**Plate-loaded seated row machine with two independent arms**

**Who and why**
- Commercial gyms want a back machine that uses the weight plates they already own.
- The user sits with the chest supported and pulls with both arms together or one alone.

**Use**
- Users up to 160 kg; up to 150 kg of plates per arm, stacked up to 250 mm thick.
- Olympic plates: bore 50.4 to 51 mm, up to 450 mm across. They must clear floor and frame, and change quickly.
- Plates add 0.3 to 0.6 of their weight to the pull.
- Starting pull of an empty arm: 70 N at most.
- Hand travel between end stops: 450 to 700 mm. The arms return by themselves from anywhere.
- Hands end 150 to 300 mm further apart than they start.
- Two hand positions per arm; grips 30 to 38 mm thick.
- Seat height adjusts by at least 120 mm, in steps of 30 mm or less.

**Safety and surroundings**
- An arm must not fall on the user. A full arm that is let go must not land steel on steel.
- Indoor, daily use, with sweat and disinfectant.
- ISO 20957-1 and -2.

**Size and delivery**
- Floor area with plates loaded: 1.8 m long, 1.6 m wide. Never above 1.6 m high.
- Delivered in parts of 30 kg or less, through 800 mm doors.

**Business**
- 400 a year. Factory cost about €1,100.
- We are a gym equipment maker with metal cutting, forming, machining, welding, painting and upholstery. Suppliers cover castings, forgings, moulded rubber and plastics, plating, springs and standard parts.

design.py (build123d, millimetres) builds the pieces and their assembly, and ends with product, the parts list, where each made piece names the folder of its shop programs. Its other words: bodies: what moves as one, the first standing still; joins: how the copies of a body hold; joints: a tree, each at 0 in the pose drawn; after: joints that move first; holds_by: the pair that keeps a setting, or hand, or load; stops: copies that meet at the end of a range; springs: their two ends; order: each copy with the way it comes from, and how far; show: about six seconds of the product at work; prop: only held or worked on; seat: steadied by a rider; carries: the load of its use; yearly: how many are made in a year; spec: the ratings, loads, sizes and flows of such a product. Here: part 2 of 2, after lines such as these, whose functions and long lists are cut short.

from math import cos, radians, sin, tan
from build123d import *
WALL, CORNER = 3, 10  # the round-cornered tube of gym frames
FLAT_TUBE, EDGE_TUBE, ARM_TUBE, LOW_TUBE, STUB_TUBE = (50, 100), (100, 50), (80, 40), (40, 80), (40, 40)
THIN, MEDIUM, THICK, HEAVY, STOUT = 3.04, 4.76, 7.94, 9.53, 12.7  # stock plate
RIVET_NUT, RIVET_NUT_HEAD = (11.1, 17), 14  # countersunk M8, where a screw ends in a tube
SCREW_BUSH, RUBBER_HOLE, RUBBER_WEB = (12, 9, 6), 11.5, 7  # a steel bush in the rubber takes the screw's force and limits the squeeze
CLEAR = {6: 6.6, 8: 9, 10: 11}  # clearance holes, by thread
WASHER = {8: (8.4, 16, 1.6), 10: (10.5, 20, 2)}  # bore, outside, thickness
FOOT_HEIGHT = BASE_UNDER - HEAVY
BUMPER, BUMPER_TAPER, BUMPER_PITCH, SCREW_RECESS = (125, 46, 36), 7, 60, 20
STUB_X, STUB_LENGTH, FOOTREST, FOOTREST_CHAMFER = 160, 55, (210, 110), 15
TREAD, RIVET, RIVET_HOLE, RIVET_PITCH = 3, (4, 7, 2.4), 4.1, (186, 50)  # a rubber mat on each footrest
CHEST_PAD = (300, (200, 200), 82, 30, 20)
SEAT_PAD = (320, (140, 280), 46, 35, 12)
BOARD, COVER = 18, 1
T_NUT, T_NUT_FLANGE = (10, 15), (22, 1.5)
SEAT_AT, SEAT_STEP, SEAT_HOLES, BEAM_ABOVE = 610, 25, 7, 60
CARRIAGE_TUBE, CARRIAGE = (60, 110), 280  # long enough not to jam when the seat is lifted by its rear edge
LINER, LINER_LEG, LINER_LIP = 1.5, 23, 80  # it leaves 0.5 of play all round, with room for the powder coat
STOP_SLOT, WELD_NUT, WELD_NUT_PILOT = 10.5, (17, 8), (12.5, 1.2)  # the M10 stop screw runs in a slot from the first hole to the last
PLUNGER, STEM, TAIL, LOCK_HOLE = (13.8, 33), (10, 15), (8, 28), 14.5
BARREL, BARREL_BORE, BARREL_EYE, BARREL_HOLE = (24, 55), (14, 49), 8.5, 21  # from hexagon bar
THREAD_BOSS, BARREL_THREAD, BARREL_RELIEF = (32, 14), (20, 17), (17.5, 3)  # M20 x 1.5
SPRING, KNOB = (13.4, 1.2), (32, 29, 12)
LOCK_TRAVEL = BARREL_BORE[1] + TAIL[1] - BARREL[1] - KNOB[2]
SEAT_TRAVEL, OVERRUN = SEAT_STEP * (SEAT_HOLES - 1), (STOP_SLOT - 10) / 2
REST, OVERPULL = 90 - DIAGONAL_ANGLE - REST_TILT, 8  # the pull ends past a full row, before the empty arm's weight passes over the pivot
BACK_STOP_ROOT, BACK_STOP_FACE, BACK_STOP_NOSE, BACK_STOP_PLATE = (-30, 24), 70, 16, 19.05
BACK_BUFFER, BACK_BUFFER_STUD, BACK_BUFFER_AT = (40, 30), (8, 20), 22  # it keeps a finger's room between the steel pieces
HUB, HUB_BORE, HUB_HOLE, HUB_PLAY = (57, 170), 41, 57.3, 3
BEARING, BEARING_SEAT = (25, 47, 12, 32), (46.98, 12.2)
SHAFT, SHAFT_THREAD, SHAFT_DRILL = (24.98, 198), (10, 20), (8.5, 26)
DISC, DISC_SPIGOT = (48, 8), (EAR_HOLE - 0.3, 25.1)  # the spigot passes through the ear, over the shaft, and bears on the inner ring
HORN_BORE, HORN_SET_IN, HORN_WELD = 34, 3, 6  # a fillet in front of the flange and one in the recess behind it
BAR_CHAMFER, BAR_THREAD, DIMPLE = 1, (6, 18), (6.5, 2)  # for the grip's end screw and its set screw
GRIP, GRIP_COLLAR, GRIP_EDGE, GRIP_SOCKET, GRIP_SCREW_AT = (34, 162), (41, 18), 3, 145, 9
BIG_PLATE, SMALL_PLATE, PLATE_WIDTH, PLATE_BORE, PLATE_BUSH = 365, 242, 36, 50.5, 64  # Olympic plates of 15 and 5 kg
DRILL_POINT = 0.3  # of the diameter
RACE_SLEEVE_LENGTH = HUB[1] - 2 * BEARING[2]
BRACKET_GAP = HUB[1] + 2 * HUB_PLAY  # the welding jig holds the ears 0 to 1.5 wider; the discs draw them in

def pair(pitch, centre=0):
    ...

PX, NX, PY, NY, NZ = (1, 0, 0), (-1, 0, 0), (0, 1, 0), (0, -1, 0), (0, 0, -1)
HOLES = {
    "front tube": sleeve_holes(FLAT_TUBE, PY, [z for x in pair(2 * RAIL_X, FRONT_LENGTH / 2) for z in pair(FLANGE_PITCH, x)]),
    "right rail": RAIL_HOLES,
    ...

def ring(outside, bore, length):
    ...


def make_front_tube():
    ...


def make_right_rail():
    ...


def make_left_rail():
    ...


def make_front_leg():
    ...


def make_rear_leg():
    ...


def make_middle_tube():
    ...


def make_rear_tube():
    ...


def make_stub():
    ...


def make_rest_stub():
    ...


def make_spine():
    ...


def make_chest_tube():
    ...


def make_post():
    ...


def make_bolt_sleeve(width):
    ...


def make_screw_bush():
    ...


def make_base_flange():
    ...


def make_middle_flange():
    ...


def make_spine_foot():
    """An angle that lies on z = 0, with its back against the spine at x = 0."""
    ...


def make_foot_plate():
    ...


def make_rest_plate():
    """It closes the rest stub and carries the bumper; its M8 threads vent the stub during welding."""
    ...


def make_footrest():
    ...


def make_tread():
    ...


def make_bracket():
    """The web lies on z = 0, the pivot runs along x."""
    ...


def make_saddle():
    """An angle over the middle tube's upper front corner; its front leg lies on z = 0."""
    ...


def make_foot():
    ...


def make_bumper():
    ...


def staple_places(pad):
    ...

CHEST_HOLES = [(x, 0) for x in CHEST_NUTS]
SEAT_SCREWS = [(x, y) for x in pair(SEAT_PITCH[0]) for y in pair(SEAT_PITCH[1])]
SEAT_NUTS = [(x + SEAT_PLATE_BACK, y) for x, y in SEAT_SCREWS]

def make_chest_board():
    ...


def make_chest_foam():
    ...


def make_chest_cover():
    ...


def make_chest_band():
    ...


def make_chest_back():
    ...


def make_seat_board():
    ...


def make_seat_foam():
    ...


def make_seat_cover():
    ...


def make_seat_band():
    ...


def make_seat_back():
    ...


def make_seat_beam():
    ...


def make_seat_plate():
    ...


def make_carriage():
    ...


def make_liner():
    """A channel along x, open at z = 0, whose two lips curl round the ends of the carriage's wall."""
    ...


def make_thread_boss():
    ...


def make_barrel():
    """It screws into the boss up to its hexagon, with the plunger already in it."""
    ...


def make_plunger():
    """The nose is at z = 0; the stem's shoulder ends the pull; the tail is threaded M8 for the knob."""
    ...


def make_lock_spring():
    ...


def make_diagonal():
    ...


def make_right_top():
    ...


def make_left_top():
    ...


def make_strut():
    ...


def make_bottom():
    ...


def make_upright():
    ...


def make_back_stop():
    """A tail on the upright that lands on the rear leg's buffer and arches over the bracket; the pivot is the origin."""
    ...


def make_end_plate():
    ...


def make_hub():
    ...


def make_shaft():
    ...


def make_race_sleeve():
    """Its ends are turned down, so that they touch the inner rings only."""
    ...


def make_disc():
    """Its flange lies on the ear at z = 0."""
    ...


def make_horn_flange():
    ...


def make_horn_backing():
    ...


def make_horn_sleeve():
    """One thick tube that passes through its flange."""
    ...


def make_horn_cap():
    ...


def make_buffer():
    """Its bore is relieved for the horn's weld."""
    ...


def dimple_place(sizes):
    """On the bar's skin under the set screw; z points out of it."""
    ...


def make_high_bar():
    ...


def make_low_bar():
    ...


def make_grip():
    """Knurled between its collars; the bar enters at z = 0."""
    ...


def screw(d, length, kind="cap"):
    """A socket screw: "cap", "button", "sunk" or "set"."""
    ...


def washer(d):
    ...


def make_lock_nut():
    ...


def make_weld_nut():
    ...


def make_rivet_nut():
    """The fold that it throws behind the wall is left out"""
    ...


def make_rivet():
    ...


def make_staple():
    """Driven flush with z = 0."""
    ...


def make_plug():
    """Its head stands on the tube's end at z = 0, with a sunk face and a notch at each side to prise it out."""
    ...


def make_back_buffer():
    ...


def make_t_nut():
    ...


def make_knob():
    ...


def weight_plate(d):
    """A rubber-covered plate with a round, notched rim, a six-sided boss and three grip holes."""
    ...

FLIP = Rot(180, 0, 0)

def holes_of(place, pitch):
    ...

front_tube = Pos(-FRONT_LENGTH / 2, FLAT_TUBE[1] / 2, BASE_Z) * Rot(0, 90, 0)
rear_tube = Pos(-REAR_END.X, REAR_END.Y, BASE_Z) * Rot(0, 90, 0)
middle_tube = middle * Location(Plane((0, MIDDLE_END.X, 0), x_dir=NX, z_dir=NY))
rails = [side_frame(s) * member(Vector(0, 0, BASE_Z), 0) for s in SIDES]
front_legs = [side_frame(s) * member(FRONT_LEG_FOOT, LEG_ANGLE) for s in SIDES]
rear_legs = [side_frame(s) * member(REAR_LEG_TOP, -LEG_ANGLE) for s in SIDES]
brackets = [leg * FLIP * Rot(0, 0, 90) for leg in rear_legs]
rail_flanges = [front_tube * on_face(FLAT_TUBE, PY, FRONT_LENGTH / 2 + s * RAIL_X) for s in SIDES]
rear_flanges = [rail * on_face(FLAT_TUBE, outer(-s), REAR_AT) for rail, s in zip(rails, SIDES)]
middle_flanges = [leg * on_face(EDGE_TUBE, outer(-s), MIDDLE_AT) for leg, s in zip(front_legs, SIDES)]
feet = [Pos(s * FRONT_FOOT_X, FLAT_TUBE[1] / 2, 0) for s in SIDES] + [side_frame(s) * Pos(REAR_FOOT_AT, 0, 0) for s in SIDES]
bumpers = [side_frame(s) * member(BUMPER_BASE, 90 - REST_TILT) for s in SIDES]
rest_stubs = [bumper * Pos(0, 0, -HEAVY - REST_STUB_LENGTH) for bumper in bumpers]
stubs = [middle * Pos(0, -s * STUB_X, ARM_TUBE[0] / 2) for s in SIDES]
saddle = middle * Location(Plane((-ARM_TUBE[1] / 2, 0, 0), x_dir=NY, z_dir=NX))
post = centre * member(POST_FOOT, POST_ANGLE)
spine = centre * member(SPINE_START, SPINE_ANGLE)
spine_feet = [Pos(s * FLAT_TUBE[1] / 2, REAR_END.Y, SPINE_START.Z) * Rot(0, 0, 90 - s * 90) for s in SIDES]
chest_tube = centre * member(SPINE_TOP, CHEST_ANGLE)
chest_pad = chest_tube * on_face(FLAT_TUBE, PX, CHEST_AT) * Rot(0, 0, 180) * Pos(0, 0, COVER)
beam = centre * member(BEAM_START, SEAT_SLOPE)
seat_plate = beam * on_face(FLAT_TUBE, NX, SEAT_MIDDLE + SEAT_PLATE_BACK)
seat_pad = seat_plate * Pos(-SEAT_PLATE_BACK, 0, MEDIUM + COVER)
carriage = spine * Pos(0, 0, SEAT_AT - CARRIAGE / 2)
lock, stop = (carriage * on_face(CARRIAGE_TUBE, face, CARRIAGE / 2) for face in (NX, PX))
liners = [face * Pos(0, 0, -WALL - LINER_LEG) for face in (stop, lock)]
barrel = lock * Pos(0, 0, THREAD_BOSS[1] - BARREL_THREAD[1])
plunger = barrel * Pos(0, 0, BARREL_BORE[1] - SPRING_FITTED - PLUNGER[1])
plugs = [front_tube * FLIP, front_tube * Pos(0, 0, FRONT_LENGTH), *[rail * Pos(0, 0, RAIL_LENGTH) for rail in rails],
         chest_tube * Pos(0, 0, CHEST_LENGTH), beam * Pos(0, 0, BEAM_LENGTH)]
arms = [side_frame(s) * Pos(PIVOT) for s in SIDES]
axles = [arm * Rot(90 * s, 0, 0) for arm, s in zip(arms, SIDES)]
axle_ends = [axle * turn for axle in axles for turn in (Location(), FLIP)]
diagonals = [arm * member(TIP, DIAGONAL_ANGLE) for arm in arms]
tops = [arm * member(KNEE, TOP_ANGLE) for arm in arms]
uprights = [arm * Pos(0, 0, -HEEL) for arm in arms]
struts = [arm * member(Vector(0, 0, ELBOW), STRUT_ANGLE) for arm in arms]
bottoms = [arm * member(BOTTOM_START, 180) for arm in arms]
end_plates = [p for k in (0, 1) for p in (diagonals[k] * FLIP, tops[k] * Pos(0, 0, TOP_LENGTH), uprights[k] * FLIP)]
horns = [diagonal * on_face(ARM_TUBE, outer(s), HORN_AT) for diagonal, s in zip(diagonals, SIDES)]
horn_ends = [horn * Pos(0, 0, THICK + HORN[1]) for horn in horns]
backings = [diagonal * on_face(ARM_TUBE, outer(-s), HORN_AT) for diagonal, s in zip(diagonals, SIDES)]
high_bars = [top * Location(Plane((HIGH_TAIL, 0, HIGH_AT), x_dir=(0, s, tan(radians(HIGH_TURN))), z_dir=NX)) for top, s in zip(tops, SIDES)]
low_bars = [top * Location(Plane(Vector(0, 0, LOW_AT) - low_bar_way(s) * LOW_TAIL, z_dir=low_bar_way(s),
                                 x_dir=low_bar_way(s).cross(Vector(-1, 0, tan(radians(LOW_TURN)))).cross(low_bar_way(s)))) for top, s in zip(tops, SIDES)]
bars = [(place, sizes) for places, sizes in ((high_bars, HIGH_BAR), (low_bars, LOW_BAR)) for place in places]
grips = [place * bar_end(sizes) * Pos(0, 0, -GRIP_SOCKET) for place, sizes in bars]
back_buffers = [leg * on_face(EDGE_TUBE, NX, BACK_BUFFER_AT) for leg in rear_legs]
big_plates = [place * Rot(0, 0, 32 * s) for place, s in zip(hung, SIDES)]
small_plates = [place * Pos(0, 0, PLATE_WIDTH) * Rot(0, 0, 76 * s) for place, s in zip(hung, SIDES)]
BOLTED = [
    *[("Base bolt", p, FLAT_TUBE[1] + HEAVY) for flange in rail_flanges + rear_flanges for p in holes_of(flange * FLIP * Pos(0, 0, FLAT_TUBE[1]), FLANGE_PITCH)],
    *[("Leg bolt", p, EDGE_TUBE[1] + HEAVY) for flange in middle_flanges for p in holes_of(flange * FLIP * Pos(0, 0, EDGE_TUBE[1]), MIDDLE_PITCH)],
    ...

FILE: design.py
SLEEVED = {"Front tube-1": front_tube, "Right rail-1": rails[0], "Left rail-1": rails[1], "Front leg-1": front_legs[0], "Front leg-2": front_legs[1],
           "Middle tube-1": middle_tube, "Rear tube-1": rear_tube, "Spine-1": spine, "Chest tube-1": chest_tube, "Diagonal-1": diagonals[0], "Diagonal-2": diagonals[1]}

SLEEVES = [(host, length, place * Location(Plane(mouth, z_dir=direction)))
           for host, place in SLEEVED.items() for mouth, direction, d, length in HOLES[host[:-2].lower()] if d == CLEAR[10]]
nut_seats = [p * FLIP * Pos(0, 0, grip) for _, p, grip in BOLTED]
t_nuts = [pad * Pos(x, y, BOARD - T_NUT_FLANGE[1]) for pad, nuts in ((chest_pad, CHEST_HOLES), (seat_pad, SEAT_NUTS)) for x, y in nuts]
chest_staples, seat_staples = ([place * p for p in staple_places(pad)] for place, pad in ((chest_pad, CHEST_PAD), (seat_pad, SEAT_PAD)))
rivets = [stub * Pos(x, y, STUB_LENGTH + THICK + TREAD) for stub in stubs for x in pair(RIVET_PITCH[0]) for y in pair(RIVET_PITCH[1])]
bumper_holes = [p for bumper in bumpers for p in holes_of(bumper, BUMPER_PITCH)]
bushes = bumper_holes + [foot * Pos(0, 0, FOOT_HEIGHT) * FLIP for foot in feet]
disc_screws = [end * Pos(0, 0, BRACKET_GAP / 2 + STOUT + DISC[1]) for end in axle_ends]
set_screws = [place * dimple_place(sizes) * Pos(0, 0, 10 - DIMPLE[1] - DRILL_POINT * (DIMPLE[0] - 4.8)) for place, sizes in bars]  # the 4.8 tip seats in the dimple's cone

# M8 screws: the screw's name, and the face under its washer
SCREWED = [
    *[("Button screw", p * Pos(0, 0, SCREW_BUSH[2])) for p in bumper_holes],
    *[("Screw M8", p * Pos(0, 0, SCREW_BUSH[2])) for p in bushes[4:]],
    *[("Pad screw", chest_pad * Pos(x, y, -COVER - FLAT_TUBE[0]) * FLIP) for x, y in CHEST_HOLES],
    *[("Button screw", seat_plate * Pos(x, y, 0) * FLIP) for x, y in SEAT_SCREWS],
]


def copies(piece, places, lift=0):
    return [place * Pos(0, 0, lift) * piece for place in places]


def bolt_sleeves(length):
    return copies(make_bolt_sleeve(length), [place for _, size, place in SLEEVES if size == length])


def bolts(name, length):
    return copies(screw(10, length), [p for n, p, _ in BOLTED if n == name], WASHER[10][2])


def screws(name, *sizes):
    return copies(screw(8, *sizes), [p for n, p in SCREWED if n == name], WASHER[8][2])


if __name__ == "__main__":
    assembly = Compound(children=[
        front_tube * make_front_tube(),  # Front tube-1
        rails[0] * make_right_rail(),  # Right rail-1
        rails[1] * make_left_rail(),  # Left rail-1
        *copies(make_base_flange(), rail_flanges + rear_flanges),  # Base flange
        *copies(make_front_leg(), front_legs),  # Front leg
        *copies(make_rear_leg(), rear_legs),  # Rear leg
        *copies(make_bracket(), brackets),  # Bracket
        *copies(make_foot_plate(), feet, FOOT_HEIGHT),  # Foot plate
        *copies(make_rest_stub(), rest_stubs),  # Rest stub
        *copies(make_rest_plate(), bumpers, -HEAVY),  # Rest plate
        *bolt_sleeves(FLAT_TUBE[1]),  # Bolt sleeve 100
        *bolt_sleeves(FLAT_TUBE[0]),  # Bolt sleeve 50
        *bolt_sleeves(ARM_TUBE[1]),  # Bolt sleeve 40
        *copies(make_rivet_nut(), back_buffers),  # Rivet nut
        *copies(make_back_buffer(), back_buffers),  # Back buffer
        *copies(make_screw_bush(), bushes),  # Screw bush
        *copies(make_foot(), feet),  # Foot
        *copies(make_bumper(), bumpers),  # Bumper
        *copies(make_plug(), plugs),  # Plug
        middle_tube * make_middle_tube(),  # Middle tube-1
        *copies(make_middle_flange(), middle_flanges),  # Middle flange
        *copies(make_stub(), [stub * Rot(0, 0, 90) for stub in stubs]),  # Stub
        *copies(make_footrest(), stubs, STUB_LENGTH),  # Footrest
        *copies(make_tread(), stubs, STUB_LENGTH + THICK),  # Tread
        *copies(make_rivet(), rivets),  # Rivet
        rear_tube * make_rear_tube(),  # Rear tube-1
        saddle * make_saddle(),  # Saddle-1
        post * make_post(),  # Post-1
        spine * make_spine(),  # Spine-1
        *copies(make_spine_foot(), spine_feet),  # Spine foot
        chest_tube * make_chest_tube(),  # Chest tube-1
        chest_pad * make_chest_board(),  # Chest board-1
        chest_pad * make_chest_foam(),  # Chest foam-1
        chest_pad * make_chest_cover(),  # Chest cover-1
        chest_pad * make_chest_band(),  # Chest band-1
        chest_pad * Pos(0, 0, -COVER) * make_chest_back(),  # Chest back-1
        beam * make_seat_beam(),  # Seat beam-1
        seat_plate * make_seat_plate(),  # Seat plate-1
        seat_pad * make_seat_board(),  # Seat board-1
        seat_pad * make_seat_foam(),  # Seat foam-1
        seat_pad * make_seat_cover(),  # Seat cover-1
        seat_pad * make_seat_band(),  # Seat band-1
        seat_pad * Pos(0, 0, -COVER) * make_seat_back(),  # Seat back-1
        *copies(make_staple(), chest_staples + seat_staples),  # Staple
        carriage * make_carriage(),  # Carriage-1
        *copies(make_liner(), liners),  # Liner
        stop * make_weld_nut(),  # Weld nut-1
        stop * Pos(0, 0, WELD_NUT[1]) * screw(10, 20),  # Stop screw-1
        lock * make_thread_boss(),  # Thread boss-1
        barrel * make_barrel(),  # Barrel-1
        plunger * make_plunger(),  # Plunger-1
        plunger * Pos(0, 0, PLUNGER[1]) * make_lock_spring(),  # Lock spring-1
        barrel * Pos(0, 0, BARREL[1]) * make_knob(),  # Knob-1
        *copies(make_diagonal(), diagonals),  # Diagonal
        tops[0] * make_right_top(),  # Right top-1
        tops[1] * make_left_top(),  # Left top-1
        *copies(make_upright(), uprights),  # Upright
        *copies(make_strut(), struts),  # Strut
        *copies(make_bottom(), bottoms),  # Bottom

        *copies(make_back_stop(), [arm * Rot(90, 0, 0) for arm in arms], -BACK_STOP_PLATE / 2),  # Back stop
        *copies(make_end_plate(), end_plates),  # End plate
        *copies(make_high_bar(), high_bars),  # High bar
        *copies(make_low_bar(), low_bars),  # Low bar
        *copies(make_grip(), grips),  # Grip
        *copies(make_hub(), axles, -HUB[1] / 2),  # Hub
        *copies(make_shaft(), axles, -SHAFT[1] / 2),  # Shaft
        *copies(make_race_sleeve(), axles, -RACE_SLEEVE_LENGTH / 2),  # Race sleeve
        *copies(ring(BEARING[3], BEARING[0], BEARING[2]), axle_ends, RACE_SLEEVE_LENGTH / 2),  # Inner ring
        *copies(ring(BEARING[1], BEARING[3] + 0.2, BEARING[2]), axle_ends, RACE_SLEEVE_LENGTH / 2),  # Outer ring
        *copies(make_disc(), disc_screws, -DISC[1]),  # Disc
        *copies(make_horn_flange(), horns),  # Horn flange
        *copies(make_horn_backing(), backings),  # Horn backing
        *copies(make_horn_sleeve(), horns, HORN_SET_IN),  # Horn sleeve
        *copies(make_horn_cap(), horn_ends),  # Horn cap
        *copies(make_buffer(), horns, THICK),  # Buffer
        *copies(weight_plate(BIG_PLATE), big_plates),  # Large weight
        *copies(weight_plate(SMALL_PLATE), small_plates),  # Small weight
        *copies(ring(PLATE_BUSH, PLATE_BORE, PLATE_WIDTH), big_plates + small_plates),  # Weight bush
        *bolts("Base bolt", 130),  # Base bolt
        *bolts("Leg bolt", 80),  # Leg bolt
        *bolts("Centre bolt", 65),  # Centre bolt
        *bolts("Horn bolt", 70),  # Horn bolt
        *copies(washer(10), [p for _, p, _ in BOLTED] + nut_seats),  # Washer M10
        *copies(make_lock_nut(), nut_seats, WASHER[10][2]),  # Lock nut
        *copies(make_t_nut(), t_nuts),  # T-nut
        *copies(washer(8), [p for _, p in SCREWED]),  # Washer M8
        *screws("Pad screw", 65),  # Pad screw
        *screws("Screw M8", 16),  # Screw M8
        *screws("Button screw", 25, "button"),  # Button screw
        *copies(screw(10, 25, "sunk"), disc_screws),  # Disc screw

        *copies(screw(6, 30, "sunk"), grips, GRIP[1]),  # Grip screw
        *copies(screw(6, 10, "set"), set_screws),  # Set screw
    ])


def named(piece, *numbers):
    return [f"{piece}-{n}" for n in numbers]


def toward(place, direction=(0, 0, 1)):
    return [round(v, 6) for v in (place * Pos(direction)).position - place.position]


def put(names, place=None, direction=(0, 0, 1), travel=60):
    """A step of assembly: the copies come from that direction of a place."""
    step = {"put": [names] if isinstance(names, str) else names}
    return step if place is None else {**step, "from": toward(place, direction), "travel": travel}


def group(name, *steps):
    return {"group": name, "steps": list(steps)}


def screwed(*numbers):
    """Puts M8 screws, each after its washer, and after its bush where it holds rubber."""
    steps = []
    for n in numbers:
        name, place = SCREWED[n - 1]
        screw_copy = f"{name}-{sum(other == name for other, _ in SCREWED[:n])}"
        steps += [put(copy, place, travel=70) for copy in [f"Screw bush-{n}"] * (n <= len(bushes)) + [f"Washer M8-{n}", screw_copy]]
    return steps


def bolted(*numbers):
    steps = []
    for n in numbers:
        name, place, grip = BOLTED[n - 1]
        bolt = f"{name}-{sum(other == name for other, _, _ in BOLTED[:n])}"
        steps += [put(f"Washer M10-{n}", place, travel=20), put(bolt, place, travel=grip + 30),
                  put(f"Washer M10-{n + len(BOLTED)}", place, NZ, 25), put(f"Lock nut-{n}", place, NZ, 25)]
    return steps


def sleeves_in(tube_copy):
    """The names and places of the bolt sleeves in a tube."""
    return {f"Bolt sleeve {length}-{sum(size == length for _, size, _ in SLEEVES[:n])}": place
            for n, (host, length, place) in enumerate(SLEEVES, 1) if host == tube_copy}


def sleeved(tube_copy, *direction):
    """Puts a tube, then its bolt sleeves."""
    return [put(tube_copy, *direction), *[put(name, place, NZ, 110) for name, place in sleeves_in(tube_copy).items()]]


def foot_steps(n):
    return [put(f"Foot-{n}", feet[n - 1], NZ), *screwed(len(bumper_holes) + n)]


def side_frame_steps(n, hand):
    k = n - 1
    return group(f"{hand} frame", *sleeved(f"{hand.title()} rail-1"), put(f"Base flange-{n}", rail_flanges[k], NZ), put(f"Foot plate-{n + 2}", WORLD, NZ),
                 put(f"Rear leg-{n}", WORLD), *sleeved(f"Front leg-{n}", rails[k], (-1, 0, -2)), put(f"Bracket-{n}", brackets[k]),
                 put(f"Rest stub-{n}", WORLD), put(f"Rest plate-{n}", bumpers[k]), put(f"Rivet nut-{n}", back_buffers[k]), put(f"Back buffer-{n}", back_buffers[k]),
                 put(f"Plug-{n + 2}", plugs[n + 1]), *foot_steps(n + 2), put(f"Bumper-{n}", bumpers[k]), *screwed(2 * n - 1, 2 * n))


def pad_group(name, place, nuts, staples):
    return group(f"{name} pad", put(f"{name} board-1"), put(named("T-nut", *nuts), place), put(f"{name} foam-1", place),
                 group(f"{name} cover", put(f"{name} cover-1"), put(f"{name} band-1", place, NZ)), put(f"@{name} cover", place, travel=110),
                 put(staples, place, NZ, 20), put(f"{name} back-1", place, NZ))


def liner_step(n):
    """A liner goes in along the carriage, then out against its wall."""
    return {"put": [f"Liner-{n}"], "path": [toward(liners[n - 1], (0, 0, -WALL - LINER - 0.5)), toward(spine, (0, 0, CARRIAGE + 20))]}


def arm_steps(n, hand):
    k, outside, inside = n - 1, 2 * n - 1, 2 * n
    axle, horn = axles[k], horns[k]
    return [
        group(f"{hand} arm", put(f"Upright-{n}"), put(f"Hub-{n}", axle, travel=120), put(f"End plate-{3 * n}", WORLD, NZ), put(f"Bottom-{n}", bottoms[k]),
              put(f"Back stop-{n}", arms[k], PX), put(f"Strut-{n}", struts[k]), *sleeved(f"Diagonal-{n}", diagonals[k], NX), put(f"{hand.title()} top-1", tops[k], (-1, 0, 1)),
              put(f"End plate-{3 * n - 2}", diagonals[k], NZ), put(f"End plate-{3 * n - 1}", tops[k]),
              put(f"High bar-{n}", high_bars[k], travel=110), put(f"Low bar-{n}", low_bars[k]),
              put([f"Inner ring-{inside}", f"Outer ring-{inside}"], axle, NZ), put(f"Race sleeve-{n}", axle, travel=180), put([f"Inner ring-{outside}", f"Outer ring-{outside}"], axle),
              *[step for m in (n, n + 2) for step in (put(f"Grip-{m}", grips[m - 1], travel=160), put(f"Grip screw-{m}", grips[m - 1]), put(f"Set screw-{m}", set_screws[m - 1], travel=20))]),
        put(f"@{hand} arm", brackets[k], travel=120), put(f"Shaft-{n}", axle, travel=210),
        *[put(f"{piece}-{m}", axle_ends[m - 1], travel=30) for piece in ("Disc", "Disc screw") for m in (outside, inside)],
        group(f"{hand} horn", put(f"Horn sleeve-{n}"), put(f"Horn flange-{n}", horn, NZ), put(f"Horn cap-{n}", horn)),
        put(f"@{hand} horn", horn), put(f"Horn backing-{n}", horn, NZ), *bolted(16 + outside, 16 + inside), put(f"Buffer-{n}", horn, travel=340),
        *[step for name, bush in (("Large", n), ("Small", n + 2)) for step in (
            group(f"{name} {hand} weight", put(f"{name} weight-{n}"), put(f"Weight bush-{bush}", horn)), put(f"@{name} {hand} weight", horn, travel=320))],
    ]


def arm_copies(n, hand):
    once = ("Diagonal", "Upright", "Strut", "Bottom", "Back stop", "High bar", "Low bar", "Hub", "Horn flange", "Horn backing",
            "Horn sleeve", "Horn cap", "Buffer", "Large weight", "Small weight")
    ends = (2 * n - 1, 2 * n)
    return [f"{hand.title()} top-1", *sleeves_in(f"Diagonal-{n}"), *[f"{piece}-{n}" for piece in once], *named("End plate", 3 * n - 2, 3 * n - 1, 3 * n),
            *[copy for piece in ("Grip", "Grip screw", "Set screw", "Weight bush") for copy in named(piece, n, n + 2)], *named("Outer ring", *ends), *named("Horn bolt", *ends),
            *[copy for m in ends for copy in (f"Washer M10-{16 + m}", f"Washer M10-{16 + m + len(BOLTED)}", f"Lock nut-{16 + m}")]]


def side_joins(n, hand):
    """All welds are MIG, made in jigs before powder coating."""
    rail, top = f"{hand.title()} rail-1", f"{hand.title()} top-1"
    welds = [(rail, f"Rest stub-{n}"), (f"Rest stub-{n}", f"Rest plate-{n}"),
             (rail, f"Base flange-{n}"), (rail, f"Foot plate-{n + 2}"), (rail, f"Front leg-{n}"), (rail, f"Rear leg-{n}"), (f"Front leg-{n}", f"Rear leg-{n}"),
             (f"Rear leg-{n}", f"Bracket-{n}"), ("Front tube-1", f"Foot plate-{n}"), ("Rear tube-1", f"Base flange-{n + 2}"), ("Middle tube-1", f"Middle flange-{n}"),
             ("Middle tube-1", f"Stub-{n}"), (f"Stub-{n}", f"Footrest-{n}"),
             *[(f"Upright-{n}", other) for other in (f"Hub-{n}", f"Bottom-{n}", f"Strut-{n}", f"Back stop-{n}", f"End plate-{3 * n}")],
             *[(f"Diagonal-{n}", other) for other in (f"Bottom-{n}", top, f"End plate-{3 * n - 2}")],
             *[(top, other) for other in (f"Strut-{n}", f"High bar-{n}", f"Low bar-{n}", f"End plate-{3 * n - 1}")],
             (f"Horn sleeve-{n}", f"Horn flange-{n}")]
    presses = [(f"Plug-{n}", "Front tube-1"), (f"Plug-{n + 2}", rail), (f"Buffer-{n}", f"Horn sleeve-{n}"), (f"Horn cap-{n}", f"Horn sleeve-{n}"),
               *[(copy, f"Hub-{n}") for copy in named("Outer ring", 2 * n - 1, 2 * n)]]
    crimps = [(f"Rivet nut-{n}", f"Rear leg-{n}")]
    return [*[[*p, "weld"] for p in welds], *[[*p, "press"] for p in presses], *[[*p, "crimp"] for p in crimps], [f"Tread-{n}", f"Footrest-{n}", "glue"],
            *[[copy, f"Horn sleeve-{n}", "rests"] for copy in named("Weight bush", n, n + 2)]]


def made(material, finish, *names):
    return {name: {"folder": name.lower().replace(" ", "_"), "material": material, "finish": finish} for name in names}


def thread(d, start, end, male=False):
    return {"male": male, "d": d, "pitch": {6: 1, 8: 1.25, 10: 1.5, 20: 1.5}[d], "from": [0, 0, start], "to": [0, 0, end]}


WORLD, HANDS = Location(), ((1, "right"), (2, "left"))
STEEL, LOADED_STEEL, BLACK, GREY = "mild steel S235", "structural steel S355", "#1c1c1e paint", "#666c72 paint"
STAPLES = named("Staple", *range(1, len(chest_staples + seat_staples) + 1))

product = {
    "name": "Plate-loaded seated row",
    "yearly": 400,
    "pieces": {
        **made(STEEL, BLACK, "Front tube", "Right rail", "Left rail", "Base flange", "Front leg", "Thread boss", "Foot plate", "Middle tube", "Middle flange",
               "Stub", "Rest stub", "Rest plate", "Footrest", "Rear tube", "Saddle", "Post", "Spine", "Spine foot", "Chest tube", "Seat beam", "Seat plate",
               "Bolt sleeve 100", "Bolt sleeve 50", "Bolt sleeve 40"),
        **made(LOADED_STEEL, BLACK, "Rear leg", "Bracket", "Carriage", "Horn backing"),
        **made(LOADED_STEEL, "chrome", "Horn sleeve", "Horn flange"),
        **made(STEEL, GREY, "End plate", "Hub"),
        **made(LOADED_STEEL, GREY, "Diagonal", "Right top", "Left top", "Upright", "Strut", "Bottom", "Back stop", "High bar", "Low bar"),
        **made(STEEL, "zinc steel", "Race sleeve", "Barrel", "Screw bush"),
        **made("steel C45", "zinc steel", "Plunger"),
        **made("steel C45", "blackened steel", "Shaft"),
        **made("stainless steel 304", "stainless steel", "Disc", "Lock spring"),
        **made("aluminium 6061-T6", "aluminium", "Grip"),
        **made("rubber NR", "black rubber", "Foot", "Bumper", "Buffer", "Tread"),
        **made("acetal (POM)", "black plastic", "Liner", "Horn cap"),
        **made("plywood", BLACK, "Chest board", "Seat board"),
        **made("foam", "grey foam", "Chest foam", "Seat foam"),
        **made("leather", "#1c1c1e plastic", "Chest cover", "Chest band", "Chest back", "Seat cover", "Seat band", "Seat back"),  # polyurethane imitation leather
        "Inner ring": {"bought": "BEARING 6005"},  # 6005-2RS; balls and seals are left out
        "Outer ring": {"bought": "BEARING 6005"},
        # Screws are grade 8.8. M10 takes 25 Nm, M8 10 Nm, M6 8 Nm, and screws into the pads' plywood 3 Nm. Threads without a lock nut get thread locker.
        "Base bolt": {"bought": "ISO4762 M10x130", "finish": "zinc steel"},
        "Leg bolt": {"bought": "ISO4762 M10x80", "finish": "zinc steel"},
        "Centre bolt": {"bought": "ISO4762 M10x65", "finish": "zinc steel"},
        "Horn bolt": {"bought": "ISO4762 M10x70", "finish": "zinc steel"},
        "Pad screw": {"bought": "ISO4762 M8x65", "finish": "zinc steel"},
        "Screw M8": {"bought": "ISO4762 M8x16", "finish": "zinc steel"},
        "Disc screw": {"bought": "ISO10642 M10x25", "finish": "zinc steel"},
        "Button screw": {"bought": "ISO7380 M8x25", "finish": "zinc steel"},
        "Stop screw": {"bought": "ISO4762 M10x20", "finish": "zinc steel"},
        "Grip screw": {"bought": "ISO10642 M6x30", "finish": "zinc steel"},
        "Set screw": {"bought": "ISO4026 M6x10", "finish": "zinc steel"},
        "Rivet": {"bought": "RIVET 4x11", "finish": "zinc steel"},
        "Staple": {"bought": "upholstery staple 80/8", "material": "steel", "finish": "blackened steel", "grams": 0.1},
        "Weld nut": {"bought": "weld nut DIN 929 M10", "material": "steel", "finish": BLACK, "grams": 10, "threads": [thread(10, -WELD_NUT_PILOT[1], WELD_NUT[1])]},
        "Rivet nut": {"bought": "countersunk rivet nut M8", "material": "steel", "finish": "zinc steel", "grams": 6, "threads": [thread(8, -RIVET_NUT[1], 0)]},
        "Plug": {"bought": "ribbed tube insert 100 x 50 x 3", "material": "LDPE", "finish": "#1c1c1e plastic", "grams": 35},
        "Back buffer": {"bought": "rubber buffer 40 x 30 with M8 stud", "material": "rubber NR", "finish": "black rubber", "grams": 70,
                        "threads": [thread(8, 0, -BACK_BUFFER_STUD[1], male=True)]},
        "Lock nut": {"bought": "ISO7040 M10", "finish": "zinc steel"},
        **{f"Washer M{d}": {"bought": f"ISO7089 M{d}", "finish": "zinc steel"} for d in WASHER},
        "T-nut": {"bought": "pronged T-nut M8 x 15", "material": "steel", "finish": "zinc steel", "grams": 8, "threads": [thread(8, -T_NUT[1], T_NUT_FLANGE[1])]},
        "Knob": {"bought": "ball knob DIN 319-E 32 M8, with steel bush", "material": "bakelite", "finish": "black plastic", "grams": 22, "threads": [thread(8, 0, KNOB[2])]},
        "Large weight": {"bought": "Olympic grip plate 15 kg", "material": "cast iron", "finish": "black rubber", "grams": 14700, "prop": True},
        "Small weight": {"bought": "Olympic grip plate 5 kg", "material": "cast iron", "finish": "black rubber", "grams": 4700, "prop": True},
        "Weight bush": {"bought": "centre bush of an Olympic plate", "material": "steel", "finish": "chrome", "grams": 300, "prop": True},
    },
    "bodies": {
        "frame": ["Front tube-1"],
        **{f"{hand} arm": arm_copies(n, hand) for n, hand in HANDS},
        "seat": [*[f"{piece}-1" for piece in ("Carriage", "Thread boss", "Barrel", "Lock spring", "Weld nut", "Stop screw")], *named("Liner", 1, 2), "Plug-6",
                 *[f"Seat {piece}-1" for piece in ("beam", "plate", "board", "foam", "cover", "band", "back")], *STAPLES[len(chest_staples):],
                 *named("T-nut", 3, 4, 5, 6), *named("Button screw", 5, 6, 7, 8), *named("Washer M8", 11, 12, 13, 14)],
        "plunger": ["Plunger-1", "Knob-1"],
    },
    "joins": [
        *[join for n, hand in HANDS for join in side_joins(n, hand)],
        *[[f"{a}-1", f"{b}-1", "weld"] for a, b in (("Spine", "Chest tube"), ("Chest tube", "Post"), ("Post", "Saddle"), ("Carriage", "Seat beam"),
                                                    ("Seat beam", "Seat plate"), ("Carriage", "Thread boss"), ("Carriage", "Weld nut"))],
        *[[name, host, "weld"] for host in SLEEVED for name in sleeves_in(host)],
        ["Plug-5", "Chest tube-1", "press"], ["Plug-6", "Seat beam-1", "press"],
        # A T-nut is driven in and holds by its prongs, which are left out
        *[[f"T-nut-{n}", "Chest board-1" if n <= len(CHEST_HOLES) else "Seat board-1", "press"] for n in range(1, len(t_nuts) + 1)],
        *[[f"{pad} {a}-1", f"{pad} {b}-1", how] for pad in ("Chest", "Seat") for a, b, how in (("board", "foam", "glue"), ("cover", "band", "sew"), ("board", "back", "glue"))],
        # A plate is sold with its bush in it
        *[[f"{name} weight-{n}", f"Weight bush-{n + k}", "press"] for name, k in (("Large", 0), ("Small", 2)) for n in (1, 2)],
    ],
    "joints": [
        *[{"name": f"{hand} lever", "type": "hinge", "on": "frame", "moves": f"{hand} arm", "at": arms[n - 1].position, "axis": toward(arms[n - 1], PY),
           "range": [-REST, OVERPULL], "holds_by": "posed"} for n, hand in HANDS],
        {"name": "seat height", "type": "slide", "on": "frame", "moves": "seat", "at": (spine * Pos(0, 0, SEAT_AT)).position, "axis": toward(spine),
         "range": [-SEAT_TRAVEL - OVERRUN, OVERRUN], "after": {"seat lock": LOCK_TRAVEL}, "holds_by": ["Plunger-1", "Spine-1"]},
        {"name": "seat lock", "type": "slide", "on": "seat", "moves": "plunger", "at": lock.position, "axis": toward(lock), "range": [0, LOCK_TRAVEL]},
    ],
    "stops": [
        *[{"joint": f"{hand} lever", "at": -REST, "between": [f"End plate-{3 * n - 2}", f"Bumper-{n}"]} for n, hand in HANDS],
        *[{"joint": f"{hand} lever", "at": OVERPULL, "between": [f"Back stop-{n}", f"Back buffer-{n}"]} for n, hand in HANDS],
        *[{"joint": "seat height", "at": end, "between": ["Stop screw-1", "Spine-1"]} for end in (-SEAT_TRAVEL - OVERRUN, OVERRUN)],
        {"joint": "seat lock", "at": 0, "between": ["Knob-1", "Barrel-1"]},
        {"joint": "seat lock", "at": LOCK_TRAVEL, "between": ["Plunger-1", "Barrel-1"]},
    ],
    "springs": [{"copy": "Lock spring-1", "from": ["plunger", (plunger * Pos(0, 0, PLUNGER[1])).position], "to": ["seat", (barrel * Pos(0, 0, BARREL_BORE[1])).position]}],

    "order": [
        *[side_frame_steps(n, hand) for n, hand in HANDS],
        group("middle", *sleeved("Middle tube-1"), *[step for n in (1, 2) for step in (
            put(f"Middle flange-{n}", middle_flanges[n - 1], NZ), put(f"Stub-{n}", stubs[n - 1]), put(f"Footrest-{n}", stubs[n - 1]))],
              put(named("Tread", 1, 2), stubs[0]), put(named("Rivet", *range(1, len(rivets) + 1)), stubs[0], travel=20)),
        group("rear", *sleeved("Rear tube-1"), *[put(f"Base flange-{n + 2}", rear_flanges[n - 1], NZ) for n in (1, 2)]),
        group("front", *sleeved("Front tube-1"), put(named("Foot plate", 1, 2), WORLD, NZ), *[step for n in (1, 2) for step in (put(f"Plug-{n}", plugs[n - 1]), *foot_steps(n))]),
        group("carriage", put("Carriage-1"), put("Thread boss-1", lock), put("Weld nut-1", stop), put("Seat beam-1", beam), put("Seat plate-1", seat_plate),
              put("Plug-6", beam), liner_step(1), liner_step(2)),
        group("centre", *sleeved("Spine-1"), *sleeved("Chest tube-1", chest_tube), put("Post-1", chest_tube, NX), put("Saddle-1", post, NZ), put("Plug-5", chest_tube),
              put("@carriage", spine, NZ, SEAT_AT + CARRIAGE), put("Stop screw-1", stop, travel=30)),
        put("@right frame"), put("@middle", middle_flanges[0]), *bolted(9, 10), put("@rear", rear_flanges[0]), *bolted(5, 6),
        put("@left frame", WORLD, NX), *bolted(11, 12, 7, 8), put("@front", WORLD, NY), *bolted(1, 2, 3, 4),
        put("@centre", WORLD), put(named("Spine foot", 1, 2), WORLD), *bolted(13, 14, 15, 16, 21),
        group("lock", put("Barrel-1"), put("Lock spring-1", lock, NZ), put("Plunger-1", lock, NZ, 80), put("Knob-1", lock, travel=20)), put("@lock", lock, travel=30),
        pad_group("Chest", chest_pad, (1, 2), STAPLES[:len(chest_staples)]), put("@Chest pad", chest_pad, travel=40), *screwed(9, 10),
        pad_group("Seat", seat_pad, (3, 4, 5, 6), STAPLES[len(chest_staples):]), put("@Seat pad", seat_pad, travel=40), *screwed(11, 12, 13, 14),
        *[step for n, hand in HANDS for step in arm_steps(n, hand)],
    ],
    "show": [
        {"move": {"right lever": -REST, "left lever": -REST}, "seconds": 1},
        {"move": {"seat lock": LOCK_TRAVEL}, "seconds": 0.3}, {"move": {"seat height": -3 * SEAT_STEP}, "seconds": 0.6}, {"move": {"seat lock": 0}, "seconds": 0.2},
        {"move": {"right lever": 0}, "seconds": 1}, {"move": {"right lever": -REST, "left lever": 0}, "seconds": 1.1},
        {"move": {"left lever": -REST}, "seconds": 1}, {"move": {"right lever": 0, "left lever": 0}, "seconds": 1.1},
    ],
    "carries": [{"on": ["Seat cover-1"], "newtons": 1570}, *[{"on": [f"Horn sleeve-{n}"], "newtons": 1470} for n in (1, 2)]],
    "spec": {
        "size": [1545, 1360, None],
        "grams": 131000 + 40000,  # with the four plates
        "loads": [{"on": "Chest cover-1", "newtons": 1500, "way": toward(chest_pad, NZ)},
                  *[{"on": f"Footrest-{n}", "newtons": 800, "way": toward(stubs[0], NZ)} for n in (1, 2)],
                  *[{"joint": f"{hand} lever", "newtons": 800} for _, hand in HANDS]],
    },
}
product["pieces"]["Plunger"]["threads"] = [thread(8, PLUNGER[1] + STEM[1] + TAIL[1], PLUNGER[1] + STEM[1] + TAIL[1] - KNOB[2] - 2, male=True)]
product["pieces"]["Barrel"]["threads"] = [thread(BARREL_THREAD[0], 0, BARREL_THREAD[1] - BARREL_RELIEF[1], male=True)]
product["pieces"]["Thread boss"]["threads"] = [thread(BARREL_THREAD[0], 0, THREAD_BOSS[1])]
